Small and mid-size fabrication shops need a floor-mounted six-axis robot arm for arc welding steel parts. It carries a torch along seams on a fixture in front of it, swings away to a cleaning station, and at times handles light parts. It works two shifts a day indoors, in dust, spatter and grinding grit.

The drives and controller stand in a separate cabinet on 220 V. All cables from it must unplug at the robot. The arm must know its position when switched on and hold its pose when power fails. A shop crane sets it on an existing floor plate.

The maker assembles machines in its own hall and has CNC milling and turning, sheet-metal work, welding, grinding and painting. Regional suppliers offer castings, forgings, gears, mouldings, extrusions, rubber parts, electronics and drive components.

| Need | Target or limit |
|---|---|
| Volume | 300 a year |
| Payload | 6 kg, centred up to 80 mm ahead of the tool face and 80 mm off its axis |
| Reach, base axis to wrist centre | 1,410 mm |
| Repeatability at the tool face | ±0.1 mm |
| Base turn | ±140° |
| Upper arm, from upright | 65° back, 120° forward |
| Forearm, from level with the upper arm upright | 150° up, 60° down |
| Wrist roll / tilt / tool turn | ±160° / ±110° / ±300° |
| Speed, base, shoulder and elbow | 150°/s |
| Speed, roll and tilt / tool turn | 250°/s / 500°/s |
| Fixed base with its sockets | within 550 × 450 mm |
| Mass | 175 kg at most |
| Floor plate | four M16 anchors on a 300 mm square; two 12 mm pins on one diagonal, each 127 mm from both centre lines |
| Tool face | ISO 9409-1-31.5-4-M5 |
| Sealing | IP54 |

The designer's answer:

**What the reach asks of each joint**

I split the reach into a 180 mm offset from the base axis to the shoulder, a 600 mm upper arm and a 630 mm forearm whose axis lies 50 mm above the elbow. Stretched out, that is 180 + 600 + √(630² + 50²) = 1,412 mm. The tool face lies 99 mm beyond the wrist centre.

The repeatability rules out plain gears at the joints. A final gear of 100 mm radius with 0.16 mm of play would let the tool face, 1,330 mm from the shoulder, move 2.1 mm. So every joint ends in a low-play reducer with its own main bearings: cycloidal units at J1 to J3, strain wave units at J4 to J6.

For the elbow I consider a motor at the shoulder with a parallelogram linkage, which keeps weight off the arm. But the brief asks for 150 + 60 = 210° of elbow travel, and a parallelogram passes its dead centre within 180°. The J3 motor therefore sits on the elbow's own axis. J2 has the same layout. With the motors on the left, the upper arm can be a single limb on the right, bolted to the reducers' outputs.

The wrist motors could sit behind the elbow and drive through nested shafts. I put them in the forearm. The two weigh 1.3 kg, and 1,076 mm from the shoulder they add 1.3 × 9.81 × 1.08 = 14 N m. That is little against J2's 412 N m, and J4's bore stays free for cables.

**Torque, axis by axis**

- **J1** works against inertia only. With the arm stretched I estimate 45 kg m². Reaching 175°/s (3.05 rad/s) in 0.3 s takes 45 × 3.05 / 0.3 = 460 N m, plus the rotor's share. The drive gives 460 rated and 1,225 peak.
- **J2** holds about 293 N m by my estimate, of which the payload makes 6 × 9.81 × 1.41 = 83. The reducer limits it to 412 rated and 1,029 peak.
- **J3** holds about 108 N m, also an estimate, against 190 rated.
- **J4 and J5** see the payload at √(179² + 80²) = 196 mm, so 11.5 N m, and about 13 with the wrist's own weight. J4 has 25. J5 has 15, which is the thinnest margin in the arm.
- **J6** needs 6 × 9.81 × 0.08 = 4.7 N m and has 11.

J1 needs a hollow centre for the harness, so its 1.5 kW motor stands 70.5 mm to the side. It drives a 20-tooth pinion and a 74-tooth gear ahead of a 32.54:1 hollow reducer, 120:1 in all. J2 has 2 kW through 121:1 and J3 600 W through 126:1. J4 has 200 W through a 40:24 belt stage and 50:1.

Two 100 W motors lie across the forearm, each with a 128-tooth belt under a side cover. The left one tilts the wrist through 80:1. The right one drives a shaft on the tilt axis, a mitre pair and 50:1 in the nose. Tilting therefore also turns J6 a little, and the controller has to correct that.

**Castings that carry it**

At 300 a year, curved hollow bodies suit sand casting with cores, machined only where something fits. The base is grey iron and the turret ductile iron, since their weight sits low. Upper arm, elbow housing and forearm are A356 aluminium, hardened to T6 at the foundry; in iron the same walls would weigh about 2.6 times as much.

The upper arm is a closed tube with 9 mm walls. At its waist, 106 mm wide and some 70 mm deep, the section modulus is near 72,000 mm³, so J2's peak torque gives 1,029,000 / 72,000 = 14 MPa. Twist from J1 is worse where the tube opens into the upper recess. I estimate up to 60 MPa there, still to be tested. Sand-cast A356-T6 fatigues at about that, so the wall must be thickened.

Eight M10 class 12.9 screws hold the arm to the J2 output. At 50 kN each, a bare head on 106 mm² would press 470 MPa into the aluminium. Hardened washers 22 mm across bring that to about 175 MPa.

The wrist body is small and round, so it is turned from 6061-T6 bar and then milled. Motor plates and flat covers are laser-cut steel. The J1 gears are hobbed and case hardened.

**Stopping a runaway**

J1 to J3 have hard stops 1° beyond the controlled range. At J1, a lug under the gear housing meets a urethane sleeve on a 15 mm steel shank. The shank bends at about 13 kN, half of what the iron seat bears, and a bent pin is driven out from below. At J2 and J3, a steel block on the reducer's case runs between polyurethane buffers. These go in through slots in the arm's side and can be changed without opening the joint.

**Twelve cables past four joints**

Each motor has a power and an encoder cable, unbroken from its plug to one of two sockets at the rear of the base. All twelve rise through a 34 mm tube in J1. Over 650 mm of free length, ±165° is 254° a metre.

The coaxial motors fill the centres of J2 and J3, so eight cables pass those joints outside in a 31 mm conduit. Free bows of 480 mm at the shoulder and 370 mm at the elbow keep bend radii of 70 and 45 mm. The holder and clamps grip the conduit, so it neither slides nor pulls on its fittings. Four cables go on through J4 and twist over 520 mm: 180 / 0.52 = 346° a metre, against the 360 I specify for the cable.

The encoders are absolute multi-turn types, and a lithium cell in the connector plate keeps their counts. Every motor has a spring-applied brake.

**Assembly and service**

The J1 reducer, motor and harness guide are built onto the gear housing, and the turret is lowered over them. That group goes into the base on two M12 eyebolts and is screwed from below. J2 and the upper arm follow, then the elbow, built on a bench, then the forearm, wrist, belts and cables. The J1 motor comes out through the turret's side window and the J4 motor through a hatch. The connector plate draws out 120 mm with its cables on.

**Check against the brief**

- Volume: not shown; castings, bar work and sheet suit 300 a year, but the hall's hours must be worked out.
- Payload: to be tested. The rated torques hold it, with J5 at 13 of 15 N m, but the reducer makers must still confirm the tilting loads on their bearings.
- Reach: met, 1,412 mm against 1,410.
- Repeatability: to be tested. The J1 gear pair has 0.16 mm of play at 55.5 mm radius. Through 32.54:1 that is 0.13 mm at the stretched tool face, or ±0.07, which uses most of the allowance. Approached from both sides, the reducer's usual 1′ of lost motion adds 0.44 mm, a miss, so the controller must approach from one side.
- Travel: met. J1 ±165°; J2 75° back and 135° forward, though on a floor level with the base the elbow touches at about 130°, so J2 must be limited below that; J3 170° up and 70° down; J4 ±180°, J5 ±130°, J6 ±360°.
- Speed: designed for 175, 175, 185, 330, 360 and 600°/s; to be tested. These ask 3,500 to 5,000 rpm of motors rated near 3,000, so their torque at speed must be calculated first.
- Base: met, about 491 × 366 mm with the sockets' levers, within 550 × 450.
- Mass: met by estimate. My budget is 145 kg, but the groups add up to 42 + 75 + 18 + 10 + 7.7 + 1.9 + 0.7 = 155 kg, of 175. The first arm must be weighed.
- Floor plate and tool face: met; both patterns are machined as given.
- Cabinet plugs, position, crane: met by two sockets, a cell that lasts 2.4 Ah / 0.3 mA = 8,000 h, and two M12 eyebolts of 240 kg each at 45°.
- Pose without power, life over two shifts: open; the makers must confirm J2's brake at 293 / 121 = 2.4 N m and the reducers' hours.
- IP54: to be tested. The covers of base, elbow and forearm have gaskets, the reducers of J1 to J3 and J6 have O-rings, but those of J4 and J5 have no seal in the model yet.

Some weak spots stay open. The wrist is solid, so the torch cable runs outside. The conduit's bows stand off the arm, where they can catch on fixtures; the buyer must say what room his leave. The J4 cables have only 4% of twist in hand, and J4 has no hard stop to guard them; it needs one. With the upper arm well forward, the forearm can meet the turret before the elbow reaches its lower stop, so the controller must keep the two apart.

**Grit at the J4 and J5 reducers**

Grit and water can creep in between bare metal faces, so the J4 and J5 reducers need a film of flange sealant under their case flanges and on their output faces, still to be added to the assembly order. J5's case screws sit in threads that run through to the wrist's gap, and their threadlocker shuts these. The sealant must be cleaned off at each reducer change.

design.py (build123d, millimetres) builds the pieces and their assembly, and ends with product, the parts list, where each made piece names the folder of its shop programs. Its other words: bodies: what moves as one, the first standing still; joins: how the copies of a body hold; joints: a tree, each at 0 in the pose drawn; couples: gears, screws, belts and cables; cables: drawn only; order: each copy with the way it comes from, and how far; show: about six seconds of the product at work; stands: false if it is held, hung or bolted down; mounted: what a wall, door or bench holds; yearly: how many are made in a year; spec: the ratings, loads, sizes and flows of such a product; drives: what moves each axis; tools: tool points with their payload. Part 1 of 5:

FILE: design.py
"""Six-axis welding robot arm: 6 kg payload, 1,410 mm reach, floor mounted."""

import math
from bisect import bisect
from functools import cache
from itertools import accumulate
from types import SimpleNamespace as Sizes
from typing import NamedTuple

from build123d import *


WAYS = {"+X": (1, 0, 0), "-X": (-1, 0, 0), "+Y": (0, 1, 0), "-Y": (0, -1, 0), "+Z": (0, 0, 1), "-Z": (0, 0, -1)}


def facing(way, x=0, y=0, z=0):
    """A place on a face that looks that way."""
    return Location(Plane((x, y, z), x_dir=(0, 1, 0) if "X" in way else (1, 0, 0), z_dir=WAYS[way]))


def polar(radius, angle):
    return radius * math.cos(math.radians(angle)), radius * math.sin(math.radians(angle))


def ring(face, circle, count, start=None):
    """Places on a bolt circle; they straddle the face's x axis unless a start angle is given."""
    start = 180 / count if start is None else start
    return [face * Pos(*polar(circle / 2, start + 360 * k / count)) for k in range(count)]


def grid(face, xs, ys):
    return [face * Pos(x, y) for x in xs for y in ys]


def raised(places, height):
    return [place * Pos(0, 0, height) for place in places]


class Cut(NamedTuple):
    """A machined feature. kind: face, pocket, seat (H7, with a lead-in), drilled, blind, sunk (flat bottom), reamed, tapped or tapped through."""

    kind: str
    at: list  # its mouths, z out of the metal
    size: object  # diameter, or (length, width, corner radius)
    depth: float = 0
    above: float = 0  # metal that stands over the mouth and goes too
    cored: float = 0  # diameter that is open beforehand
    pitch: float = 0  # of a fine thread
    sealed: bool = False  # a seat that an O-ring slides into


def zero_mark(place, depth=5, above=0):
    """A notch in an edge, which the place's x axis crosses. At an axis' zero it lines up with its mate over the seam."""
    return Cut("pocket", [place], (6, 5, 2), depth, above)


def dowel_slot(place, d, depth):
    """For a dowel that only clocks a piece. It is as wide as the pin, and the place's x axis, along it, points at the pilot or pin that centres the piece."""
    return Cut("pocket", [place], (d + DOWEL_SLOT, d, d / 2), depth)


# ---------------------------------------------------------------- Standards
PITCH = {3: 0.5, 4: 0.7, 5: 0.8, 6: 1, 8: 1.25, 10: 1.5, 12: 1.75}
CLEAR = {3: 3.4, 4: 4.5, 5: 5.5, 6: 6.6, 8: 9, 10: 11}
HEAD = {3: (5.5, 2.5), 4: (7, 3), 5: (8.5, 4), 6: (10, 5), 8: (13, 6), 10: (16, 8)}  # ISO 4762: head diameter, key
SINK = {3: 6.5, 4: 8, 5: 10, 6: 11, 8: 15, 10: 17.5}  # counterbores
LEAD_IN, PLAY, STOCK, DRAFT = 0.5, 0.04, 3, 0.035  # chamfer of seats; off a pilot's diameter; on cast faces; slope of cast walls
CAST_BEVEL = 1  # is left of a casting's bevel round a face that is milled from the side
DOWEL_SLOT = 1  # a dowel's slot is this much longer than wide
J1_PLAY = 0.14  # off the two large pilots of J1
CORD, GROOVE_W, GROOVE_DEPTH, STRETCH = 2, 2.65, 1.5, 0.02  # O-rings; those on pilots are stretched, so that they hug their grooves
SEAL_LEAD_L, SEAL_LEAD_ANGLE = 2, 20  # the cone that leads an O-ring into its bore
SEAL_LEAD_W = SEAL_LEAD_L * math.tan(math.radians(SEAL_LEAD_ANGLE))
GASKET_T, FOAM_T, GASKET_GAP = 1.5, 2, 1.25  # solid rubber; closed-cell foam, under the long thin covers; both squeezed
WASHER = {4: (4.3, 9, 0.8), 5: (5.3, 10, 1)}  # ISO 7089
HARD_WASHER = {8: (8.5, 18, 3), 10: (10.5, 22, 3)}  # hardened: they spread a class 12.9 screw's load on aluminium
SHIM = (8, 14, 0.5)  # DIN 988; its thickness is chosen to set the mitre gears' mesh
SERRATED_WASHER = (5.3, 10, 0.6)  # DIN 6798 A, as tightened
PLUG_D, PLUG_L = 10, 8  # grease plug DIN 906 M10 x 1
CONDUIT_D, FITTING_M, FINE = 31, 32, 1.5  # conduit, and the M32 x 1.5 thread of its fittings

# ---------------------------------------------------------------- Axes
SHOULDER_X, SHOULDER_Z = 180, 475  # J1 to J2
ARM_L = 600  # J2 to J3
FORE_RISE, FORE_L = 50, 630  # J3 to the forearm's axis, and along it to the wrist centre
FLANGE_X = 99  # wrist centre to the tool face
FORE_Z = SHOULDER_Z + ARM_L + FORE_RISE
RANGE = {"J1": (-165, 165), "J2": (-75, 135), "J3": (-170, 70), "J4": (-180, 180), "J5": (-130, 130), "J6": (-360, 360)}
OVERRUN = 1

# ---------------------------------------------------------------- Reducers
# The flange seats on z = 0 and the output looks along +z. pilot, depth: the body behind the flange; nose: its height in front;
# out, face: the output's diameter and height; circle, n, m: the flange's screws; ocircle, on, om: the output's; pins: angles of its dowels.
# start: angle of the output's first screw; seal: mean diameter of the O-ring on the output's face, which keeps the grease inside its screws and dowel.
# Their maker drills, dowels, grooves and marks their faces to order; each is drawn as three plain bodies
J1 = Sizes(flange=222, thick=26, circle=204, n=8, m=10, pilot=182, depth=12, nose_d=182, nose=50, out=150, face=56, ocircle=120, on=8, om=10, thread=18, dowel=8, pins=[0], seal=102, bore=57, ratio=32.54)
J2 = Sizes(flange=190, thick=24, circle=175, n=16, m=8, pilot=160, depth=42, nose_d=156, nose=32, out=140, face=36, ocircle=110, on=8, om=10, start=7.5, thread=18, dowel=8, pins=[75], seal=92, bore=37, ratio=121)
J3 = Sizes(flange=133, thick=18, circle=123, n=16, m=5, pilot=113, depth=34, nose_d=110, nose=24, out=96, face=28, ocircle=72, on=8, om=8, thread=15, dowel=6, pins=[90], seal=58, bore=25, ratio=126)
J4 = Sizes(flange=95, thick=8, circle=84, n=12, m=3, pilot=74, depth=24, nose_d=74, nose=15, out=62, face=19, ocircle=46, on=8, om=4, thread=8, dowel=4, pins=[0], bore=27, ratio=50)
J5 = Sizes(flange=70, thick=4, circle=63, n=8, m=3, pilot=56, depth=17, out=40, face=20, ocircle=26, on=6, om=4, thread=9.5, dowel=3, pins=[180], bore=13, ratio=80)  # flat unit: its output looks along -z
J6 = Sizes(flange=80, thick=6, circle=71, n=8, m=3, pilot=58, depth=24, nose_d=62, nose=20.5, out=56, face=24, hub=48, step=10, ocircle=48, on=6, om=3, thread=10, dowel=4, pins=[0], bore=13, ratio=50, sunk=3.4)
DOWEL_L = {3: 8, 4: 10, 6: 12, 8: 16}
# Stop blocks: each lies under two screws of a reducer's case, on two dowels, one in a hole and one in a slot; either alone bears the blow. It runs in a track of the upper arm between two buffers.
# The buffers, of polyurethane 75 Shore D, go in from outside through slots in the arm's skirt, which a cover shuts. Struck at full speed and payload they give
# a quarter of their length: J2's takes 145 J at 23 kN and J3's 32 J at 13 kN, both within their reducer's momentary torque.
# turn: the block's way in the arm; track, seat: the track's inner radius, and the radius under the cover; saddle: height under the screw heads;
# long, corner: of a buffer; buffer, screws: degrees from the cover's middle to a buffer's middle, and to the screws in the arm and in a buffer
J2_STOP = Sizes(gear=J2, turn=RANGE["J2"], track=74, seat=100, high=30, saddle=21, long=50, corner=7, buffer=30, screws=(7, 20), dowel=(8, 20))
J3_STOP = Sizes(gear=J3, turn=[-a for a in RANGE["J3"][::-1]], track=50, seat=71.5, high=22, saddle=16, long=20, corner=5, buffer=21.5, screws=(5, 18), dowel=(6, 16))
STOP_GAP, BUFFER_PLAY, FLANGE_GAP = 1, 0.1, 1.25  # round a block, round a buffer, and round a reducer's flange in the arm's skirt
BUFFER_COVER = Sizes(thick=2, lap=3, play=0.5, m=4, thread=9.5)
HUB = Sizes(bore=42, flange=76, top=22, pilot=52, reach=10, circle=64, n=6, m=4)  # hollow input of the J1 reducer
J4_INPUT = Sizes(bore=21, d=34, end=31.5, circle=27.5, n=6, m=3)

# ---------------------------------------------------------------- Servo motors
# The mounting face is z = 0 and the shaft looks along +z. flat: half the width of a side between the corner notches.
# plugs: (across, along, diameter, length) of the power and the encoder plug, which stand on the +x side and open toward mouth; neither fits the other's socket.
# tap: the thread in the shaft's end, and its depth
SMALL_PLUG, SMALL_ENCODER_PLUG = (19, 42), (16, 36)  # the M15 servo power plug, and M12 after IEC 61076-2-101
J1_MOTOR = Sizes(side=100, flat=32, flange=10, circle=115, m=8, pilot=95, spigot=7, stator=112, brake=46, encoder=24, cap=78, neck=19, shoulder=27, shaft=14, length=41, key=5, tap=(5, 12), mouth=(0, 0, -1), stand=18, plugs=[(23, -135, 32, 44), (-4, -144, 20, 32)])
J2_MOTOR = Sizes(side=128, flat=41, flange=12, circle=145, m=8, pilot=110, spigot=7, stator=136, brake=60, encoder=22, cap=82, neck=25, shoulder=8, shaft=22, length=55, key=6, tap=(8, 19), mouth=(0, 0, 1), stand=20, plugs=[(-20, -160, 32, 44), (20, -176, 20, 32)])
J3_MOTOR = Sizes(side=60, flat=20, flange=7, circle=70, m=5, pilot=50, spigot=7, stator=104, brake=36, encoder=25, cap=0, neck=16, shoulder=8, shaft=14, length=30, key=5, tap=(5, 12), mouth=(0, -1, 0), stand=10, plugs=[(0, -128, *SMALL_PLUG), (0, -152, *SMALL_ENCODER_PLUG)])
J4_MOTOR = Sizes(side=60, flat=20, flange=7, circle=70, m=5, pilot=50, spigot=3, stator=56, brake=32, encoder=22, cap=0, neck=14, shoulder=9.3, shaft=11, length=30, key=0, mouth=(0, 0, -1), stand=11, plugs=[(-10, -67, *SMALL_PLUG), (11.5, -67, *SMALL_ENCODER_PLUG)])
WRIST_MOTOR = Sizes(side=40, flat=12, flange=5, circle=46, m=4, pilot=30, spigot=2.5, stator=50, brake=30, encoder=20, cap=0, neck=10, shoulder=3.5, shaft=8, length=19.5, key=0, mouth=(1, 0, 0), stand=4, plugs=[(7, -62, *SMALL_PLUG), (7, -90, *SMALL_ENCODER_PLUG)])
SHAFT_FLAT, SET_SCREW, PLUG_GRIP, MOTOR_SEAL_Z = 0.5, 4, 6, 4
DRAW_BOLT = Sizes(length=50, spare=2)  # draws an input gear onto its motor shaft's shoulder; thread left under its tip

# ---------------------------------------------------------------- Gears and belts
MODULE, PINION_TEETH, GEAR_TEETH, BACKLASH = 1.5, 20, 74, 0.08
PINION_W, GEAR_W, KEYWAY = 15, 12, 2.3
PINION_CAP = Sizes(d=20, thick=3)
J1_CENTRES = MODULE * (PINION_TEETH + GEAR_TEETH) / 2
MITRE = Sizes(teeth=24, r=12, face=5, hub=18, back=22, bore=8, screw=18)  # module 1; back and screw are measured from the apex
BELT_PITCH, BELT_LAND, BELT_BACK, PULLEY_FLANGE = 3, 0.38, 0.8, 1.2  # HTD 3M
WRIST_PULLEY = Sizes(teeth=24, face=7.3, hub=16, hub_l=6, bore=8)
J4_PULLEY = Sizes(teeth=24, face=10.3, hub=18, hub_l=7.5, bore=11)
J4_WHEEL = Sizes(teeth=40, face=10.3, hub=38, hub_l=3, bore=21, recess=2)
WRIST_BELT = Sizes(teeth=128, width=6, first=WRIST_PULLEY.teeth, second=WRIST_PULLEY.teeth, centres=156)
J4_BELT = Sizes(teeth=59, width=9, first=J4_WHEEL.teeth, second=J4_PULLEY.teeth, centres=39.77)
TIGHTEN, SLACKEN = 2, 5.5  # a motor plate's travel each way; slackened, its belt lifts over the pulleys' flanges

# ---------------------------------------------------------------- Base
FOOT_T, FOOT_R, FOOT_TIP, ANCHORS, ANCHOR_D = 19, 170, 243, 300, 18
FOOT_LOBE = [(140, 62), (232, 27), (FOOT_TIP, 14)]  # half a corner, along its diagonal
FOOT_PINS = Sizes(at=127, d=12, deep=12)  # two pins in the floor plate bring the robot back to its place
DRUM_R, DRUM_TOP_R, DRUM_H = 162, 158, 185
WELL_R, FLOOR_Z, FLOOR_T, FLOOR_PAD_Z = 150, 60, 14, 57  # the floor that carries the J1 reducer
WELL_BAND = Sizes(d=304, deep=19)  # bored, where the gear housing's rim runs in the well
BOX_X, BOX_Y, BOX_Z, BOX_WALL, BOX_EDGE_R = -260, 88, 3, 8, 12
BOX_ROOF = [(-100, 175), (BOX_X - STOCK, 132)]
BOX_MID, BOX_OPENING, BOX_FRAME = 64, (130, 76), 22
PLATE, PLATE_T = (162, 100, 6), 10  # connector plate, thick enough for blind threads
BOTTOM_D, BOTTOM_T, BOTTOM_SINK = 322, 2, 7  # bottom cover
BOTTOM_SCREWS = [polar(WELL_R + 6, 48 * k) for k in range(-3, 4)]  # none under the box
J1_SEAT_Z = 133
J1_FACE_Z = J1_SEAT_Z - J1.face
TUBE = Sizes(d=40, bore=34, flange=66, thick=5, circle=54, track=132, neck=38, groove=10)  # J1 cable tube; its neck guards the harness from the J1 motor
# Hard stop of J1: a lug under the gear housing strikes a urethane sleeve on a tough pin. Its shank bends at 13 kN, half of what its seat in the iron bears
J1_STOP = Sizes(r=133, d=16, tight=0.03, shank=15, length=98, sunk=45, punch=8, sleeve=25, sleeve_l=50, seat=110, boss=(115, 32), lug=(142, 143))  # boss: inner face, half width; lug: outer face, lower face
STOP_LUG_HALF = round(J1_STOP.r * math.sin(math.radians(180 - RANGE["J1"][1] - OVERRUN)) - J1_STOP.sleeve / 2)
DRAIN = Sizes(y=44, d=8, z=FLOOR_Z + FLOOR_T / 2, rib=22, mouth=161, m=12, plug=10)  # the J1 reducer's grease leaves by a gallery through the drum's left wall
CLIP = Sizes(d=30, band=1.5, wide=14, foot=22)  # harness clip
FLOOR_BOSS = Sizes(x=-88, y=48, z=50, wide=18, long=17)  # for the clip and the earth lug; their screws face the box's opening

UNDER_FLOOR, BOX_FACE, STOP_SEAT = facing("-Z", z=FLOOR_PAD_Z), facing("-X", BOX_X, 0, BOX_MID), facing("+Z", -J1_STOP.r, 0, J1_STOP.seat)
BOSS_PADS = [facing("-X", FLOOR_BOSS.x, side * FLOOR_BOSS.y, FLOOR_BOSS.z) for side in (1, -1)]
PLATE_SCREWS = [(y, z) for y in (-74, 0, 74) for z in (-44, 44)]
BASE = Sizes(
    sole=Cut("face", [facing("-Z")], (2 * FOOT_R + 44, 2 * FOOT_R + 44, 10), above=STOCK + 1, cored=2 * WELL_R - 10),
    cover_recess=Cut("pocket", [facing("-Z")], BOTTOM_D + 3, BOTTOM_SINK, cored=2 * WELL_R - 10),
    cover_threads=Cut("tapped", [facing("-Z", *p, BOTTOM_SINK) for p in BOTTOM_SCREWS], 4, 8),
    floor_pad=Cut("face", [UNDER_FLOOR], 156, above=STOCK + 1),
    foot_pins=Cut("reamed", [facing("-Z", side * FOOT_PINS.at, side * FOOT_PINS.at) for side in (1, -1)], FOOT_PINS.d, FOOT_PINS.deep),
    boss_pads=Cut("face", [pad * Pos(0, 2) for pad in BOSS_PADS], (FLOOR_BOSS.wide + 6, FLOOR_BOSS.wide + 2, 1), above=STOCK + 1),
    boss_threads=Cut("tapped", BOSS_PADS, 5, 10),
    tube_seat=Cut("seat", [UNDER_FLOOR], TUBE.d, J1_FACE_Z - FLOOR_PAD_Z + STOCK + 1, sealed=True),
    tube_threads=Cut("tapped", ring(UNDER_FLOOR, TUBE.circle, 4), 5, 10),
    output_holes=Cut("drilled", ring(UNDER_FLOOR, J1.ocircle, J1.on), CLEAR[J1.om], J1_FACE_Z - FLOOR_PAD_Z + STOCK + 1),
    drain=Cut("blind", [facing("+Z", 0, DRAIN.y, J1_FACE_Z)], DRAIN.d, J1_FACE_Z - DRAIN.z),
    gallery=Cut("blind", [facing("+Y", 0, DRAIN.mouth, DRAIN.z)], DRAIN.m - FINE, DRAIN.mouth - DRAIN.y + DRAIN.d / 2 + 1),
    drain_thread=Cut("tapped", [facing("+Y", 0, DRAIN.mouth, DRAIN.z)], DRAIN.m, DRAIN.plug + 4, pitch=FINE),
    stop_seat=Cut("reamed", [STOP_SEAT], J1_STOP.d, J1_STOP.sunk),
    punch_way=Cut("drilled", [STOP_SEAT], J1_STOP.punch, J1_STOP.seat - FLOOR_Z + 1),  # a bent pin is driven out through it
    mark=zero_mark(facing("+Z", 0, DRUM_TOP_R, DRUM_H) * Rot(0, 0, 90)),
    rim=Cut("face", [facing("+Z", z=DRUM_H)], 2 * DRUM_R, above=STOCK + 1, cored=2 * WELL_R - 4),
    band=Cut("pocket", [facing("+Z", z=DRUM_H)], WELL_BAND.d, WELL_BAND.deep, cored=2 * WELL_R - 4),
    output_seat=Cut("seat", [facing("+Z", z=J1_FACE_Z + STOCK)], J1.out, STOCK, cored=TUBE.d - 2),
    dowel=dowel_slot(facing("+Z", J1.ocircle / 2, 0, J1_FACE_Z), J1.dowel, 9),
    anchor_seats=Cut("sunk", grid(facing("+Z", z=FOOT_T), (-ANCHORS / 2, ANCHORS / 2), (-ANCHORS / 2, ANCHORS / 2)), 32, 1.5),
    anchors=Cut("drilled", grid(facing("+Z", z=FOOT_T), (-ANCHORS / 2, ANCHORS / 2), (-ANCHORS / 2, ANCHORS / 2)), ANCHOR_D, FOOT_T),
    box_face=Cut("face", [BOX_FACE], (2 * BOX_Y + 20, 150, 10), above=STOCK + 2),
    box_threads=Cut("tapped", [BOX_FACE * Pos(*p) for p in PLATE_SCREWS], 5, 10.5),
)

# Connector plate: z = 0 is its outer face
SOCKET = Sizes(x=45, flange=(43, 93), thick=4, body=(35, 73), high=27, lever=(26, 35), cutout=(35, 60), screws=(32, 83), back=22)  # heavy-duty connector, size 10B
BOARD = Sizes(y=6, size=(32, 52), thick=1.6, holes=22, standoff=10, cell=(-11, 14), outputs=[(11, 7.5 * (k - 2.5)) for k in range(6)])  # with a header for the cell and one for each encoder
EARTH_BAR = Sizes(y=30, foot=(54, 10), thick=3, body=(39, 10), high=14, screws=23.5, ways=8, pitch=4.8, entry=3.6)
CELL = Sizes(d=14.5, length=50.5)  # IEC size of ER14505
CELL_HOLDER = Sizes(y=-22, m=20, collar=25, thick=3, spigot=7, thread=11, body=18, floor=-42, end=-46, cap=11)  # the cell is changed from outside
BOARD_SEAT, EARTH_BAR_SEAT = facing("-Z", 0, BOARD.y, -PLATE_T) * Rot(0, 0, -90), facing("-Z", 0, EARTH_BAR.y, -PLATE_T)
CONNECTOR_PLATE = Sizes(
    screw_holes=Cut("drilled", [Pos(*p) for p in PLATE_SCREWS], CLEAR[5], PLATE_T),
    socket_threads=Cut("tapped", [place for side in (-1, 1) for place in grid(Pos(side * SOCKET.x, 0), *((-span / 2, span / 2) for span in SOCKET.screws))], 4, 6),
    holder_thread=Cut("tapped through", [Pos(0, CELL_HOLDER.y)], CELL_HOLDER.m, PLATE_T, pitch=FINE),
    board_threads=Cut("tapped", grid(BOARD_SEAT, [0], (-BOARD.holes, BOARD.holes)), 3, 6.8),
    bar_threads=Cut("tapped", grid(EARTH_BAR_SEAT, (-EARTH_BAR.screws, EARTH_BAR.screws), [0]), 4, 6.2),
)

# ---------------------------------------------------------------- J1 gear housing
DECK_D, DECK_Z, DECK_T, DECK_BOSS_R, DECK_CIRCLE, DECK_SCREWS = 296, 196, 22, 114, 278, 12
CEILING_Z, SEAL = 173, Sizes(d=TUBE.d, outer=62, wide=7, tight=0.3)
GEAR_Z = J1_SEAT_Z + HUB.top
GUIDE = Sizes(posts=[(-22, -34), (22, -34)], m=8, high=120, thick=2, hole=32, corner=8, edge=19.5)  # holds the harness over the cable tube; its grommet is square, against turning
GROMMET_LIP, GROMMET_WIPE = 3, 0.3  # its lower lip wipes the tube's rim, and so shuts the base's cable room
TUBE_L = DECK_Z + GUIDE.high - GROMMET_LIP + GROMMET_WIPE - FLOOR_PAD_Z
DECK_TOP, DECK_UNDER, DECK_SEAT = facing("+Z", z=DECK_Z), facing("-Z", z=DECK_Z - DECK_T), facing("-Z", z=J1_SEAT_Z)
J1_SIDE = Rot(0, 0, -90)  # the motor stands on the left, in the turret's window
J1_MOTOR_FACE = DECK_TOP * J1_SIDE * Pos(-J1_CENTRES, 0)
DECK = Sizes(
    reducer_seat=Cut("seat", [DECK_SEAT], J1.pilot, J1.depth + 2, cored=J1.pilot - 12, sealed=True),
    gear_room=Cut("pocket", [DECK_SEAT], J1.pilot - 2, CEILING_Z - J1_SEAT_Z),
    seal_seat=Cut("seat", [facing("-Z", z=CEILING_Z)], SEAL.outer, SEAL.wide + 0.5),
    reducer_threads=Cut("tapped", ring(DECK_SEAT, J1.circle, J1.n), J1.m, 22),
    motor_seat=Cut("seat", [J1_MOTOR_FACE], J1_MOTOR.pilot, J1_MOTOR.spigot + 1, sealed=True),
    pinion_way=Cut("pocket", [J1_MOTOR_FACE], 36, DECK_Z - CEILING_Z + 1),
    tube_way=Cut("pocket", [DECK_TOP], TUBE.d + 1.5, DECK_Z - CEILING_Z - SEAL.wide),
    motor_threads=Cut("tapped", ring(J1_MOTOR_FACE, J1_MOTOR.circle, 4), J1_MOTOR.m, 12),
    screw_seats=Cut("sunk", ring(DECK_UNDER, DECK_CIRCLE, DECK_SCREWS), SINK[8], above=STOCK + 1),
    turret_holes=Cut("drilled", ring(DECK_TOP, DECK_CIRCLE, DECK_SCREWS), CLEAR[8], DECK_T),
    dowel=Cut("reamed", [DECK_TOP * Pos(0, DECK_CIRCLE / 2)], 8, 8),
    filler=Cut("tapped through", [DECK_TOP * Pos(70, 20)], PLUG_D, DECK_Z - CEILING_Z, pitch=1),
    guide_threads=Cut("tapped", [DECK_TOP * Pos(*p) for p in GUIDE.posts], GUIDE.m, 13.5),
)

# ---------------------------------------------------------------- Turret
SKIRT_Z, SKIRT_R, SKIRT_BORE_R, TURRET_WALL = DRUM_H + 1, 158, 129, 8
SKIRT_BAND = Sizes(d=262, deep=32)  # bored, where the J1 motor's flange stands and is lifted to the window
CONE = Sizes(r=155, z=197, slope=0.385, top=345)  # from the skirt into the neck
SKIRT_LUGS, SKIRT_LUG_W, SKIRT_LUG_TOP, NECK_BLEND = 6, 20, 207, 6
FRONT_LUG = Sizes(reach=153, wide=14, top=217)  # the step on the front lug
# height, back, front, right side, left side, fullness at the back and at the front
NECK = [
    (194, -146, 104, -138, 138, 2, 2),
    (232, -150, 98, -144, 144, 2.2, 2.3),
    (258, -149, 103, -138, 138, 2.35, 2.6),
    (288, -145, 124, -126, 126, 2.5, 3.2),
    (320, -140, 168, -116, 114, 2.6, 4.5),
    (360, -134, 224, -105, 106, 2.7, 6),
    (400, -114, 252, -95, 98, 2.65, 6),
    (450, -77, 258, -87, 88, 2.75, 6),
    (500, -26, 250, -80, 78, 3, 5),
    (545, 38, 232, -72, 69, 3.2, 4),
    (578, 124, 204, -64, 66, 3.5, 3.5),
]
SHOULDER_Y, SHOULDER_R, SHOULDER_RELIEF = -76, 117, 214
SHOULDER_SLOPE = [(32, 620), (50, 520), (74, 420), (104, 320), (160, 235)]  # the motor side falls away along this curve
WINDOW = Sizes(r=100, half=56, low=220, knee=295, high=460, brow=30, corner=20)  # round the J2 motor and down to the J1 motor, which is lifted and taken out through it
J2_MOTOR_Y = -9
TOP_LUG, LOW_LUG = (182, -99, 594, 22, 9), (200, -112, 355, 28, 17)  # x, y, z, width, height
LOW_LUG_LEAN = 40
HOLDER_AT, HOLDER_PAD_Y = (-58, -180, 264), -140
OUTLET_AT = (-131, 40, 380)  # where the conduit leaves
# Seats for two eyebolts DIN 580 M12, which are taken out after the lift. With J2 at 20 and J3 at 70 degrees the robot hangs between and below them
EYE = Sizes(m=12, thread=24, boss=30, deep=38, wall=SHOULDER_R + 1 - WINDOW.r)
FRONT_EYE, REAR_EYE = facing("+Z", SHOULDER_X, 1, SHOULDER_Z + WINDOW.r + EYE.wall), facing("+Z", -40, 0, 507)
SHOULDER_FACE, J2_MOTOR_FACE = facing("-Y", SHOULDER_X, SHOULDER_Y, SHOULDER_Z), facing("+Y", SHOULDER_X, J2_MOTOR_Y, SHOULDER_Z)
HOLDER_PAD, OUTLET_FACE, SKIRT_SEAT = facing("-Y", HOLDER_AT[0], HOLDER_PAD_Y, HOLDER_AT[2]), facing("-X", *OUTLET_AT), facing("-Z", z=DECK_Z)
CLAMP_SCREWS = 25  # from the conduit's axis
J2_MARK, J3_MARK = 135, 180  # where the zero marks stand, in degrees up from the front
TURRET = Sizes(
    sole=Cut("face", [facing("-Z", z=SKIRT_Z)], 2 * SKIRT_R + 16, above=STOCK + 3, cored=DECK_D - 12),
    deck_seat=Cut("seat", [facing("-Z", z=SKIRT_Z)], DECK_D, DECK_Z - SKIRT_Z, cored=2 * SKIRT_BORE_R - 4),
    band=Cut("pocket", [SKIRT_SEAT], SKIRT_BAND.d, SKIRT_BAND.deep, cored=2 * SKIRT_BORE_R - 4),
    j1_mark=zero_mark(facing("-Z", 0, SKIRT_R, SKIRT_Z) * Rot(0, 0, 90)),
    deck_threads=Cut("tapped", ring(SKIRT_SEAT, DECK_CIRCLE, DECK_SCREWS), 8, 15),
    dowel=Cut("reamed", [facing("-Z", 0, DECK_CIRCLE / 2, DECK_Z)], 8, 8.5),
    shoulder=Cut("pocket", [SHOULDER_FACE], SHOULDER_RELIEF, above=30, cored=J2.pilot - 14),
    j2_mark=zero_mark(SHOULDER_FACE * Rot(0, 0, J2_MARK) * Pos(SHOULDER_RELIEF / 2, 0), 3, STOCK + 1),
    reducer_seat=Cut("seat", [SHOULDER_FACE], J2.pilot, J2.depth + 3, cored=J2_MOTOR.pilot - 14, sealed=True),
    reducer_threads=Cut("tapped", ring(SHOULDER_FACE, J2.circle, J2.n), J2.m, 18),
    holder_pad=Cut("face", [HOLDER_PAD], (44, 76, 11), above=2 * STOCK),
    holder_threads=Cut("tapped", grid(HOLDER_PAD, [0], (-CLAMP_SCREWS, CLAMP_SCREWS)), 5, 10),
    motor_face=Cut("pocket", [J2_MOTOR_FACE], 172, above=STOCK + 1, cored=J2_MOTOR.pilot - 14),
    motor_seat=Cut("seat", [J2_MOTOR_FACE], J2_MOTOR.pilot, 23, cored=J2_MOTOR.pilot - 14, sealed=True),
    motor_threads=Cut("tapped", ring(J2_MOTOR_FACE, J2_MOTOR.circle, 4, 0), J2_MOTOR.m, 15),
    filler=Cut("tapped through", [J2_MOTOR_FACE * Pos(*polar(72, -45))], PLUG_D, 22, pitch=1),
    outlet_face=Cut("pocket", [OUTLET_FACE], 52, above=12),
    outlet=Cut("tapped through", [OUTLET_FACE], FITTING_M, 16, pitch=FINE),
    eye_seats=Cut("face", [FRONT_EYE, REAR_EYE], EYE.boss + 2, above=STOCK + 1),
    front_eye=Cut("tapped through", [FRONT_EYE], EYE.m, EYE.wall + 1),
    rear_eye=Cut("tapped", [REAR_EYE], EYE.m, EYE.thread),
)

# ---------------------------------------------------------------- Upper arm; its origin is on J2
ELBOW_Y = -45  # the elbow housing's face
ARM_WALL = 9
# height, half width at the outer and at the inner edge, y of the ridge, of the outer edge and of the inner edge
ARM = [
    (-5, 92, 97, -215, -198, -134),
    (25, 91, 95.5, -231, -214, -142),
    (50, 86, 89, -240, -226, -150),
    (85, 78, 80, -244, -232, -158),
    (135, 68, 69, -246, -235, -164),
    (225, 57, 57.5, -241, -230, -163),
    (295, 53, 53, -233, -223, -157),
    (375, 53, 53, -219, -208, -146),
    (450, 55, 55, -201, -191, -131),
    (515, 61.5, 62, -182, -172, -114),
    (555, 65.5, 66.5, -169, -159, -103),
    (580, 67.5, 69, -161, -150, -97),
    (604, 68, 69.5, -153, -141, -92),
]
ARM_CROWN, ARM_EDGE_R, RIM_SLOPE = 6, 7, 30
# Each end: barrel (radius, y), rim's y on the axis, recess radius and floor, the ledge over the stop's track (radius, y), screw seats, clamp pad, the hub cover's own screws
LOW_END = Sizes(z=0, gear=J2, seat=SHOULDER_Y, barrel=[(104, SHOULDER_Y - 1), (101, -125), (92, -252)], rim=-194, recess=83, floor=-133, ledge=(68, -141), screws=-130, pad=-144, clamp=-28, cover=[(0, 0), *(polar(59, 30 + 90 * k) for k in range(4))], drains=[(-29, 18), (29, 18)], sump=0, mark=J2_MARK, blend=6, stop=J2_STOP)
TOP_END = Sizes(z=ARM_L, gear=J3, seat=ELBOW_Y, barrel=[(73.5, ELBOW_Y - 1), (72, -100), (69, -182)], rim=-137, recess=62, floor=-87, ledge=(43, -93), screws=-82.5, pad=-96, clamp=0, cover=[], drains=[(0, -20)], sump=0.5, mark=J3_MARK, blend=3, stop=J3_STOP)
CHANNEL = [(97, 16), (112, 9.5), (140, 5.5), (200, 4.5), (440, 4.5), (490, 5), (510, 8), (525, 13)]  # the groove along the ridge: height, half width
CHANNEL_DEPTH = 6  # a full wall closes the arm behind it, against twist
ARM_MOUTHS = [(50, 27, 27, -213, -207, -165), (88, 29, 29, -216, -209, -167)], [(575, 42, 42, -156, -148, -108)]  # where the conduit's way meets the recesses
ELBOW_LUG = (10, 82, 26, -64)  # on the upper barrel: angle, reach, width, y of its face
HUB_COVER = Sizes(thick=2, gap=3, boss=14, m=4, access=14)  # hides the output's screws; the clamp stands on it
CLAMP = Sizes(bore=CONDUIT_D - 1, mouth=2, long=70, wide=29, stand=38, waist=60, cap_t=4, ear=7, corner=4.5)  # it squeezes the conduit, which bends over its rounded mouths


def output_ring(gear, face):
    return ring(face, gear.ocircle, gear.on, getattr(gear, "start", None))


def stop_floor(end):
    """The floor of a stop block's track; its x axis runs through the land between the buffers."""
    return facing("+Y", 0, end.seat - end.gear.thick - end.stop.high - STOP_GAP, end.z) * Rot(0, 0, 180 - sum(end.stop.turn) / 2)


def track_depth(stop):
    return stop.gear.thick + stop.high + STOP_GAP - stop.gear.face + STOCK


def skirt_height(end):
    return end.barrel[0][1] - stop_floor(end).position.Y


def buffer_cover_screws(stop):
    """Under the cover: two in the arm's land, then one in each buffer."""
    return [Rot(0, 0, side * angle) * facing("+X", stop.seat, 0, track_depth(stop) / 2) for angle in stop.screws for side in (1, -1)]


def arm_end_cuts(end):
    gear, hub_y = end.gear, end.seat - end.gear.face + STOCK
    mouth, hub, output = (facing("+Y", 0, y, end.z) for y in (end.barrel[0][1], hub_y, hub_y - STOCK))
    pad, bosses = facing("-Y", 0, end.pad, end.z + end.clamp), [facing("-Y", x, end.pad, end.z + z) for x, z in end.cover]
    screws = output_ring(gear, facing("-Y", 0, end.screws, end.z))
    return Sizes(
        face=Cut("face", [mouth], 2 * end.barrel[0][0] + 8, above=STOCK + 3, cored=gear.flange - 12),
        skirt=Cut("pocket", [mouth], gear.flange + 2 * FLANGE_GAP, end.barrel[0][1] - hub_y),
        mark=zero_mark(mouth * Rot(0, 0, -end.mark) * Pos(end.barrel[0][0], 0)),
        output_seat=Cut("seat", [hub], gear.out, STOCK),
        dowel=dowel_slot(output * Rot(0, 0, -gear.pins[0]) * Pos(gear.ocircle / 2, 0), gear.dowel, DOWEL_L[gear.dowel] / 2 + 0.5),
        pad=Cut("face", [pad], (CLAMP.long + 10, CLAMP.wide + 10, 11), above=STOCK + 1),
        cover_pads=Cut("sunk", bosses, HUB_COVER.boss + 3, above=STOCK + 1),
        screw_seats=Cut("sunk", screws, HARD_WASHER[gear.om][1] + 1, above=end.screws - end.pad + STOCK + 1),
        screw_holes=Cut("drilled", screws, CLEAR[gear.om], hub_y - end.screws),
        clamp_threads=Cut("tapped", grid(pad, (-CLAMP_SCREWS, CLAMP_SCREWS), [0]), 5, 14.5),
        cover_threads=Cut("tapped", bosses, HUB_COVER.m, 9),
        drain=Cut("tapped through", [facing("-Y", x, end.floor, end.z + z) for x, z in end.drains], PLUG_D, hub_y - end.floor, pitch=1),
        sump=Cut("sunk", [output * Pos(x, -z - end.sump) for x, z in end.drains], 14, 5),
        land_threads=Cut("tapped", [stop_floor(end) * place for place in buffer_cover_screws(end.stop)[:2]], BUFFER_COVER.m, BUFFER_COVER.thread),
    )


LOW_CUTS, TOP_CUTS = arm_end_cuts(LOW_END), arm_end_cuts(TOP_END)

# ---------------------------------------------------------------- Elbow housing; its origin is on J4, over J3
ELBOW_X, ELBOW_WALL = 293, 6  # the seam to the forearm
# x, bottom, top, left side, right side, fullness below and above
ELBOW = [
    (-50, -70, 2, -26, 26, 2.3, 2.3),
    (-38, -92, 36, -40, 40, 2.4, 2.1),
    (-18, -108, 59, -52, 54, 2.4, 2),
    (12, -114, 65, -59, 60, 2.5, 2),
    (50, -108, 65, -60, 62, 2.5, 2),
    (95, -89, 64, -60, 62, 2.3, 2),
    (140, -73, 63, -60, 62, 2.1, 2),
    (190, -64, 62, -60, 61, 2, 2),
    (240, -60.5, 60.5, -60, 60, 2, 2),
    (ELBOW_X + STOCK, -59, 59, -59, 59, 2, 2),
]
ELBOW_BARREL = [(72.5, ELBOW_Y - STOCK), (73.5, -30), (74, 0), (71, 14), (64, 30), (54, 46)]  # radius, y
SCOOP_R, J3_MOTOR_Y, MOTOR_WELL_R = 88, 8, 47
ELBOW_CREST = Sizes(r=86, wide=30, angles=(60, 79), y=ELBOW_Y + 1)  # the lug over the J3 barrel
INLET_AT, J3_GLAND_AT = (127, -63, -2), (45, 58, 12)
J4_SEAT_X, J4_PLATE_X = 281, 219  # a ratchet ring spanner fits between the plate's bolts and the J4 wheel
J4_PLATE = Sizes(thick=5, back=-13.5, bolts=-4.5, half=30, slots=22, notch=(11, 12))  # its slots are open: it slides out through the hatch
HATCH = Sizes(x=168, y=54, outer=(208, 96, 14), opening=(184, 68, 8), xs=(-88, 0, 88), z=42, hood=(187, 75, 8), high=42, wall=4, flange=6.5, grip=5)  # the J4 motor's plugs stand over its face, under the hood
ELBOW_FACE, J3_MOTOR_FACE = facing("-Y", 0, ELBOW_Y, -FORE_RISE), facing("+Y", 0, J3_MOTOR_Y, -FORE_RISE)
J4_SEAT, J4_LUGS, HATCH_FACE = facing("+X", J4_SEAT_X), facing("+X", J4_PLATE_X), facing("+Y", HATCH.x, HATCH.y)
INLET_FACE, J3_GLAND_FACE = facing("-Y", *INLET_AT), facing("+Y", *J3_GLAND_AT)
HOUSING = Sizes(
    face=Cut("pocket", [ELBOW_FACE], 2 * SCOOP_R - 5, above=STOCK + 1, cored=J3.pilot - 14),
    j3_mark=zero_mark(ELBOW_FACE * Rot(0, 0, J3_MARK) * Pos(TOP_END.barrel[0][0], 0)),
    reducer_seat=Cut("seat", [ELBOW_FACE], J3.pilot, J3.depth + 3, sealed=True),
    reducer_threads=Cut("tapped", ring(ELBOW_FACE, J3.circle, J3.n), J3.m, 13.5),
    inlet_face=Cut("face", [INLET_FACE], 50, above=STOCK + 1),
    inlet=Cut("tapped through", [INLET_FACE], FITTING_M, 14, pitch=FINE),
    motor_face=Cut("pocket", [J3_MOTOR_FACE], 2 * MOTOR_WELL_R - 4, above=STOCK + 1),
    motor_seat=Cut("seat", [J3_MOTOR_FACE], J3_MOTOR.pilot, 17, sealed=True),
    motor_threads=Cut("tapped", ring(J3_MOTOR_FACE, J3_MOTOR.circle, 4), J3_MOTOR.m, 10),
    filler=Cut("tapped through", [J3_MOTOR_FACE * Pos(0, 37)], PLUG_D, 16, pitch=1),
    gland_face=Cut("face", [J3_GLAND_FACE], 34, above=STOCK + 1),
    gland=Cut("tapped through", [J3_GLAND_FACE], 20, 15, pitch=FINE),
    hatch_face=Cut("pocket", [HATCH_FACE], (HATCH.outer[0] + 3, HATCH.outer[1] + 14, 12), above=10),
    hatch_threads=Cut("tapped", grid(HATCH_FACE, HATCH.xs, (-HATCH.z, HATCH.z)), 4, 8.5),
    front=Cut("face", [facing("+X", ELBOW_X)], 128, above=STOCK + 4, cored=J4.pilot - 10),
    j4_mark=zero_mark(facing("+X", ELBOW_X, 0, ELBOW[-1][2]) * Rot(0, 0, 90)),
    flange_room=Cut("pocket", [facing("+X", ELBOW_X)], J4.flange + 1, ELBOW_X - J4_SEAT_X, cored=J4.pilot - 10),
    j4_seat=Cut("seat", [J4_SEAT], J4.pilot, 15, cored=J4.pilot - 10),
    j4_threads=Cut("tapped", ring(J4_SEAT, J4.circle, J4.n), J4.m, 9),
    lug_face=Cut("pocket", [J4_LUGS], 70, above=STOCK + 1, cored=26),
    lug_threads=Cut("tapped", grid(J4_LUGS, [J4_PLATE.bolts], (-J4_PLATE.slots, J4_PLATE.slots)), 5, 9),
)
HATCH_COVER = Sizes(
    seats=Cut("sunk", grid(Pos(0, 0, HATCH.grip), HATCH.xs, (-HATCH.z, HATCH.z)), SINK[4], above=HATCH.flange - HATCH.grip),
    holes=Cut("drilled", grid(Pos(0, 0, HATCH.grip), HATCH.xs, (-HATCH.z, HATCH.z)), CLEAR[4], HATCH.grip),
)

# ---------------------------------------------------------------- Forearm; its origin is the wrist centre
FORK_X, FORK_Y, NOSE_R, NOSE_MEET = ELBOW_X + 1 - FORE_L, 54, 50, 83
# x, half height at the covers' faces, half height in the middle
FORK = [(FORK_X - STOCK - 1, 21, 59), (-324, 35, 59.3), (-308, 43.5, 59.6), (-286, 49.5, 60), (-250, 55, 60.5), (-190, 58.5, 61.5), (-135, 59, 62), (-85, 58, 61), (-40, 54.5, 57.5)]
CHEEK_Y, BOSS_Y, BOSS_R = 44, 37, 44
THROAT = [(-94, 38), (-118, 68)]  # where the fork opens: x, half height
FORK_WALL_X, J4_FACE_X = -320, J4_SEAT_X + J4.face - FORE_L
BAY = [(FORK_WALL_X + STOCK, 29), (-291, 29), (-268, 45), (-197, 52), (-197, 30), (-179.5, 30), (-179.5, 53), (-125, 53), (-125, 30), (-104, 30)]  # half the motor bay
ACCESS_D, ACCESS_SQUEEZE = 58, 2  # way for the driver to the J4 screws
MOTOR_Z, MOTOR_Y = 24, 46
MOTOR_X = -math.sqrt(WRIST_BELT.centres**2 - MOTOR_Z**2)
WRIST_PLATE = Sizes(thick=4, long=87, high=44, slots=35, slot_y=12)
J4_TUBE = Sizes(d=19, tight=0.08, bore=16, flange=34, thick=2, front=10, back=70)  # pressed into the forearm
J5_SEAT_Y, J5_BEARING, J5_BEARING_Y = 45, Sizes(bore=50, outer=65, wide=7, inner=57.5, play=0.02, float=0.5), -40  # the reducer locates J5, and this bearing's outer ring floats
COVER_SCREWS = [(x, side * z) for x, z in ((-299, 35.5), (-183, 51.5), (-85, 51), polar(40.5, 85)) for side in (1, -1)] + [(40.5, 0)]
# Side cover, level by level: height, inset at the sides, inset at the rear
COVER = [(-STOCK, 0, 0), (3.8, 0.7, 5), (9.9, 3.7, 33), (13.8, 9.4, 68), (16, 16, 97), (17.5, 22.6, 119), (18.4, 29.4, 137), (19.1, 36.3, 152), (19.6, 43, 166), (20, 50, 180)]
COVER_ROOM = [(-STOCK - 1, 12.5, 55), (2, 13, 62), (7, 14, 84), (11, 16.5, 112), (13.2, 22, 132), (14.6, 34, 152)]
COVER_GRIP, COVER_NOSE = 4.5, 5  # under the screw heads; more wall round the nose
SIDE_GASKET = Sizes(inset=1, window=[(-236, 0, 46), (0, 0, 36)], motors=(56, 90, 4))
FORK_BACK, J4_FACE = facing("-X", FORK_X), facing("-X", J4_FACE_X)


def fork_side_cuts(way):
    side = facing(way, 0, FORK_Y * WAYS[way][1])
    ledge = side * Pos(MOTOR_X, MOTOR_Z, MOTOR_Y - FORK_Y)
    return Sizes(
        face=Cut("face", [side * Pos((FORK_X + NOSE_R) / 2, 0)], (NOSE_R - FORK_X + 16, 128, 10), above=STOCK + 1),
        ledge=Cut("pocket", [ledge], (WRIST_PLATE.long + TIGHTEN + SLACKEN + 1, WRIST_PLATE.high + 2, 5), above=FORK_Y - MOTOR_Y),
        wall=Cut("pocket", [side * Pos(FORK_WALL_X + 7.5, 0)], (15, 64, 7), FORK_Y + 0.5),
        plate_threads=Cut("tapped", grid(ledge, (-WRIST_PLATE.slots, WRIST_PLATE.slots), [WRIST_PLATE.slot_y]), 4, 9),
        cover_threads=Cut("tapped", [side * Pos(*p) for p in COVER_SCREWS], 3, 6.5),
    )


FORK_LEFT, FORK_RIGHT = fork_side_cuts("+Y"), fork_side_cuts("-Y")
FOREARM = Sizes(
    flange_room=Cut("pocket", [facing("+Y", 0, FORK_Y)], J5.flange + 1, FORK_Y - J5_SEAT_Y),
    j5_seat=Cut("seat", [facing("+Y", 0, J5_SEAT_Y)], J5.pilot, J5_SEAT_Y - BOSS_Y + 1),
    j5_threads=Cut("tapped through", ring(facing("+Y", 0, J5_SEAT_Y), J5.circle, J5.n), J5.m, J5_SEAT_Y - BOSS_Y),
    bearing_seat=Cut("seat", [facing("-Y", 0, -FORK_Y)], J5_BEARING.outer + J5_BEARING.play, FORK_Y + J5_BEARING_Y + J5_BEARING.float),
    trunnion_way=Cut("pocket", [facing("-Y", 0, J5_BEARING_Y)], J5_BEARING.outer - 4, -J5_BEARING_Y - BOSS_Y + 1),
    j5_mark=zero_mark(facing("+Y", NOSE_R, FORK_Y), 8),
    back=Cut("face", [FORK_BACK], 128, above=STOCK + 4),
    j4_mark=zero_mark(FORK_BACK * Rot(0, 0, -90) * Pos(FORK[0][2], 0)),
    nose_room=Cut("pocket", [FORK_BACK], J4.nose_d + 2, 3),
    output_seat=Cut("seat", [FORK_BACK * Pos(0, 0, -3)], J4.out, J4_FACE_X - FORK_X - 3),
    tube_recess=Cut("pocket", [J4_FACE], J4_TUBE.flange + 0.4, J4_TUBE.thick),
    tube_way=Cut("reamed", [J4_FACE], J4_TUBE.d, FORK_WALL_X - J4_FACE_X),
    output_holes=Cut("drilled", ring(J4_FACE, J4.ocircle, J4.on), CLEAR[J4.om], FORK_WALL_X - J4_FACE_X),
    dowel=dowel_slot(J4_FACE * Pos(J4.ocircle / 2, 0), J4.dowel, 5.5),
)
SIDE_COVER = Sizes(
    seats=Cut("sunk", [Pos(x, y, COVER_GRIP) for x, y in COVER_SCREWS], SINK[3], above=13),
    holes=Cut("drilled", [Pos(x, y, COVER_GRIP) for x, y in COVER_SCREWS], CLEAR[3], COVER_GRIP),
)

# ---------------------------------------------------------------- Wrist; its origin is the wrist centre
BALL_R, WRIST_R, WRIST_X, WRIST_Y = 47, 42, 65, 35
J6_SEAT_X, J5_FACE_Y = WRIST_X - J6.thick, J5_SEAT_Y - J5.face
WRIST_WALL_Y, MITRE_ROOM = 17, 30
TRUNNION = Sizes(pilot=36, reach=11, journal=12, tight=0.008, lip=54, lip_t=2, circle=43, n=4, shoulder=16, groove=20, groove_w=1.1)  # journal k5
CROSS_BEARING, CROSS_BEARING_AT = Sizes(bore=8, outer=19, wide=6, inner=11.5), (26.5, 36.5)  # 698, from the wrist centre
CROSS_SEAL = Sizes(d=CROSS_BEARING.bore, outer=18, wide=5, tight=0.2)  # keeps the mitre gears' grease from the belt
GREASE_PORTS = [facing("+Z", z=BALL_R), facing("-X", -BALL_R)]  # fresh grease goes in at one and drives the old out at the other
CROSS_SHAFT = Sizes(start=9, collar=10.5, end=65.5, groove=7.6, groove_w=0.9, tight=0.006, play=0.02)  # k5 in its bearings
PULLEY_Y = MOTOR_Y + WRIST_MOTOR.shoulder
WRIST = Sizes(
    left=Cut("pocket", [facing("+Y", 0, WRIST_Y)], 2 * BOSS_R + 4, above=BALL_R - WRIST_Y + 0.5),
    unit_room=Cut("pocket", [facing("+Y", 0, WRIST_Y)], J5.pilot + 2, WRIST_Y - J5_FACE_Y - 2),
    output_seat=Cut("seat", [facing("+Y", 0, J5_FACE_Y + 2)], J5.out, 2),
    output_holes=Cut("drilled", ring(facing("+Y", 0, J5_FACE_Y), J5.ocircle, J5.on), CLEAR[J5.om], J5_FACE_Y - WRIST_WALL_Y + 1),
    dowel=dowel_slot(facing("+Y", -J5.ocircle / 2, J5_FACE_Y), J5.dowel, 4.5),
    right=Cut("pocket", [facing("-Y", 0, -WRIST_Y)], 2 * BOSS_R + 4, above=BALL_R - WRIST_Y + 0.5),
    trunnion_seat=Cut("seat", [facing("-Y", 0, -WRIST_Y)], TRUNNION.pilot, TRUNNION.reach + 1, sealed=True),
    gear_room=Cut("pocket", [facing("-Y", 0, -WRIST_Y)], TRUNNION.pilot - 1, WRIST_Y + WRIST_WALL_Y),
    trunnion_threads=Cut("tapped", ring(facing("-Y", 0, -WRIST_Y), TRUNNION.circle, TRUNNION.n), 3, 7),
    j6_threads=Cut("tapped", ring(facing("+X", J6_SEAT_X), J6.circle, J6.n), J6.m, 6.5),
    mark=zero_mark(facing("+Y", NOSE_R + 3, WRIST_R), 1.5),
    grease_threads=Cut("tapped", GREASE_PORTS, PLUG_D, PLUG_L + 3, pitch=1),
    grease_ways=Cut("drilled", GREASE_PORTS, 5, BALL_R - TRUNNION.pilot / 2 + 2),
)

TRUNNION_HOLES = Cut("drilled", ring(Pos(0, 0, TRUNNION.journal + TRUNNION.lip_t), TRUNNION.circle, TRUNNION.n), CLEAR[3], TRUNNION.journal + TRUNNION.lip_t)

# Tool flange ISO 9409-1-31.5-4-M5: boss 40 h8, recess 20 H7, four M5 and a pin hole 5 H7; z = 0 is the face that lies on the J6 output
FLANGE = Sizes(d=60, thick=FLANGE_X - J6_SEAT_X - J6.face, boss=40, step=6, skirt=2.5, recess=20, recess_depth=4, centre=12, circle=31.5, edge=1.5)
FLANGE_SHOULDER = Pos(0, 0, FLANGE.thick - FLANGE.step)
TOOL_FLANGE = Sizes(
    recess=Cut("seat", [Pos(0, 0, FLANGE.thick)], FLANGE.recess, FLANGE.recess_depth, cored=FLANGE.centre),
    threads=Cut("tapped", ring(Pos(0, 0, FLANGE.thick), FLANGE.circle, 4), 5, 10),
    pin=Cut("reamed", [Pos(0, FLANGE.circle / 2, FLANGE.thick)], 5, 6),
    screw_seats=Cut("sunk", output_ring(J6, FLANGE_SHOULDER), SINK[J6.om], J6.sunk),
    screw_holes=Cut("drilled", output_ring(J6, FLANGE_SHOULDER * Pos(0, 0, -J6.sunk)), CLEAR[J6.om], FLANGE.thick - FLANGE.step - J6.sunk),
    dowel=dowel_slot(facing("-Z", J6.ocircle / 2), J6.dowel, 5.5),
    mark=zero_mark(facing("-Z", FLANGE.d / 2 + 2, 0, -FLANGE.skirt)),
)

# Conduit holder on the turret; like the clamps, it squeezes the conduit
HOLDER = Sizes(bore=CLAMP.bore, mouth=6, r=35, wide=30, foot=62, stand=HOLDER_PAD_Y - HOLDER_AT[1], tab=(9, 42), seat=14, notch=(21, 11, 5))
FITTING = Sizes(thread=13, flats=38, nut=7, body=37, bore=26, long=34, corner=33)
J3_GLAND = Sizes(m=20, thread=9, flats=24, nut=5, body=22, bore=14, long=22)

# Each cable's diameter, and its place in the J1 tube, in the elbow's gland and in the J4 tube
J1_LANES = {
    "J1 power": (11, 7, 6), "J1 encoder": (6, 0, 11.5), "J2 power": (11, 7, -6), "J2 encoder": (6, -1, -11.5), "J3 power": (7, -1, 0), "J3 encoder": (4.5, -3, 6.5),
    "J4 power": (5, -7.5, 9), "J4 encoder": (4.5, -3.5, -6), "J5 power": (5, -8, -9), "J5 encoder": (4.5, -7, 2.5), "J6 power": (5, -11.5, -4), "J6 encoder": (4.5, -12, 2.5),
}
GLAND_LANES = {"J3 power": (-7.5, -4), "J3 encoder": (-8.5, 3), "J4 power": (6, -6), "J4 encoder": (0, -8.5), "J5 power": (2.5, 1), "J5 encoder": (7, 4.5), "J6 power": (3.5, 9), "J6 encoder": (-1, 5.5)}
J4_LANES = {"J5 power": (0, -4), "J5 encoder": (-4, 0), "J6 power": (0, 4), "J6 encoder": (4, 0)}
BUSH = Sizes(length=8, squeeze=0.4)  # grips the wrist's cables in the J4 tube's front end, so that no twist reaches their plugs


# ================================================================ Ways of modelling
UP = (Align.CENTER, Align.CENTER, Align.MIN)
SPOTS = 20  # points on each half of a section
UPRIGHT = Plane((0, 0, 0), x_dir=(0, 0, 1), z_dir=(0, 1, 0))  # rows rise, parted at y = 0
LENGTHWISE = Plane((0, 0, 0), x_dir=(1, 0, 0), z_dir=(0, -1, 0))  # rows run forward, parted at y = 0


def polygon(points, radius=0):
    area = sum(a[0] * b[1] - a[1] * b[0] for a, b in zip(points, [*points[1:], points[0]]))
    face = Face(Wire.make_polygon([(x, y, 0) for x, y in (points if area > 0 else points[::-1])]))
    return face.fillet_2d(radius, face.vertices()) if radius else face


def mirrored(half):
    """A whole outline from its upper half."""
    return [*half, *((x, -y) for x, y in half[::-1])]


def rounded(length, width, radius):
    if radius == width / 2:  # a slot
        return two_circles((radius - length / 2, 0, radius), (length / 2 - radius, 0, radius))
    return polygon(mirrored([(-length / 2, width / 2), (length / 2, width / 2)]), radius)


def disc(d):
    return Face(Wire.make_circle(d / 2))


def lathe(points, on=Location()):
    """A half section of (radius, height) points, revolved about the z axis of a place."""
    return on * Solid.revolve(Face(Wire.make_polygon([(r, 0, z) for r, z in points])), 360, Axis.Z)


def turn(points, on=Location(), mode=Mode.ADD):
    revolve(on * Face(Wire.make_polygon([(r, 0, z) for r, z in points])), Axis(on.position, on.z_axis.direction), mode=mode)


def boss(face, on, start, end, taper=0, mode=Mode.ADD):
    """Extrudes an outline between two heights over a place."""
    extrude(on * Pos(0, 0, start) * face, amount=end - start, dir=on.z_axis.direction, taper=taper, mode=mode)


def thread_pitch(cut):
    return cut.pitch or PITCH[cut.size]


def drilled_depth(cut):
    """How deep the drill goes at full diameter."""
    return cut.depth + {"tapped": 3 * PITCH.get(cut.size, 0), "reamed": 1}.get(cut.kind, 0)


def cutter(cut):
    """What one feature takes away, about its own mouth."""
    if isinstance(cut.size, tuple):
        return Solid.extrude(Pos(0, 0, -cut.depth) * rounded(*cut.size), (0, 0, cut.depth + cut.above))
    r, top = cut.size / 2, cut.above + (0.5 if cut.depth else 0)
    wall = [(r, top), (r, -cut.depth)]
    if cut.kind == "seat":
        wide, long = (SEAL_LEAD_W, SEAL_LEAD_L) if cut.sealed else (LEAD_IN, LEAD_IN)
        wall[:1] = [(r + wide, top), (r + wide, 0), (r, -long)]
    if cut.kind in ("tapped", "reamed"):
        core = r - (thread_pitch(cut) / 2 if cut.kind == "tapped" else 0.1)
        wall += [(core, -cut.depth), (core, -drilled_depth(cut))]
    return lathe([(0, top), *wall, (0, wall[-1][1])])


def machine(*cuts):
    """Takes machined features out of the piece that is being built."""
    for cut in cuts:
        if cut.at:
            with Locations(*cut.at):
                add(cutter(cut), mode=Mode.SUBTRACT)


def features(table):
    return vars(table).values()


def swell(y, z, core):
    """A point of a section, pushed out to a round core, into which it blends."""
    r = math.hypot(y, z)
    grow = (max(r, core) + max(NECK_BLEND - abs(r - core), 0) ** 2 / (4 * NECK_BLEND)) / r if core else 1
    return y * grow, z * grow


def oval(x, y0, y1, z0, z1, n0, n1, core=0):
    """A section across x, y0 to y1 along its parting at z = 0. n0, n1: fullness toward y0 and y1 (2 an ellipse, 6 nearly square). Both halves have draft."""
    y, half, edges = (y0 + y1) / 2, (y1 - y0) / 2, []
    for high in (z1, z0):
        lean, fine = min(DRAFT * abs(high), 0.6 * half), []
        for k in range(401):
            t, n = k * math.pi / 400, n1 if k < 200 else n0
            rise = math.sin(t) ** (2 / n) if 0 < k < 400 else 0
            fine.append(Vector(x, *swell(y + (half - lean * rise) * math.copysign(abs(math.cos(t)) ** (2 / n), math.cos(t)), high * rise, core)))
        run = [0, *accumulate((b - a).length for a, b in zip(fine, fine[1:]))]
        spots = [(bisect(run, s := run[-1] * k / SPOTS) - 1, s) for k in range(1, SPOTS)]
        points = [fine[0], *(fine[i] + (fine[i + 1] - fine[i]) * ((s - run[i]) / (run[i + 1] - run[i])) for i, s in spots), fine[-1]]
        ways = [Vector(0, -lean, way * high).normalized() * (run[-1] / SPOTS) for way in (1, -1)]
        edges.append(Edge.make_spline(points, ways, parameters=list(range(SPOTS + 1)), scale=False))
    return Face(Wire(edges))


def even(rows, count=20):
    """Rows at even steps, on curves that pass through the given ones and never overshoot them."""
    steps = [math.hypot(b[0] - a[0], max(abs(v - u) for u, v in zip(a[1:], b[1:]))) for a, b in zip(rows, rows[1:])]
    rates = [[(v - u) / h for u, v in zip(a, b)] for a, b, h in zip(rows, rows[1:], steps)]
    slopes = [rates[0], *([2 * p * q / (p + q) if p * q > 0 else 0 for p, q in zip(a, b)] for a, b in zip(rates, rates[1:])), rates[-1]]
    out = []
    for i in range(count):
        s, k = i * sum(steps) / (count - 1), 0
        while k < len(steps) - 1 and s > steps[k]:
            s, k = s - steps[k], k + 1
        t, h = s / steps[k], steps[k]
        out.append([(1 + 2 * t) * (1 - t) ** 2 * a + t * (1 - t) ** 2 * h * p + t * t * (3 - 2 * t) * b + t * t * (t - 1) * h * q for a, b, p, q in zip(rows[k], rows[k + 1], slopes[k], slopes[k + 1])])
    return out
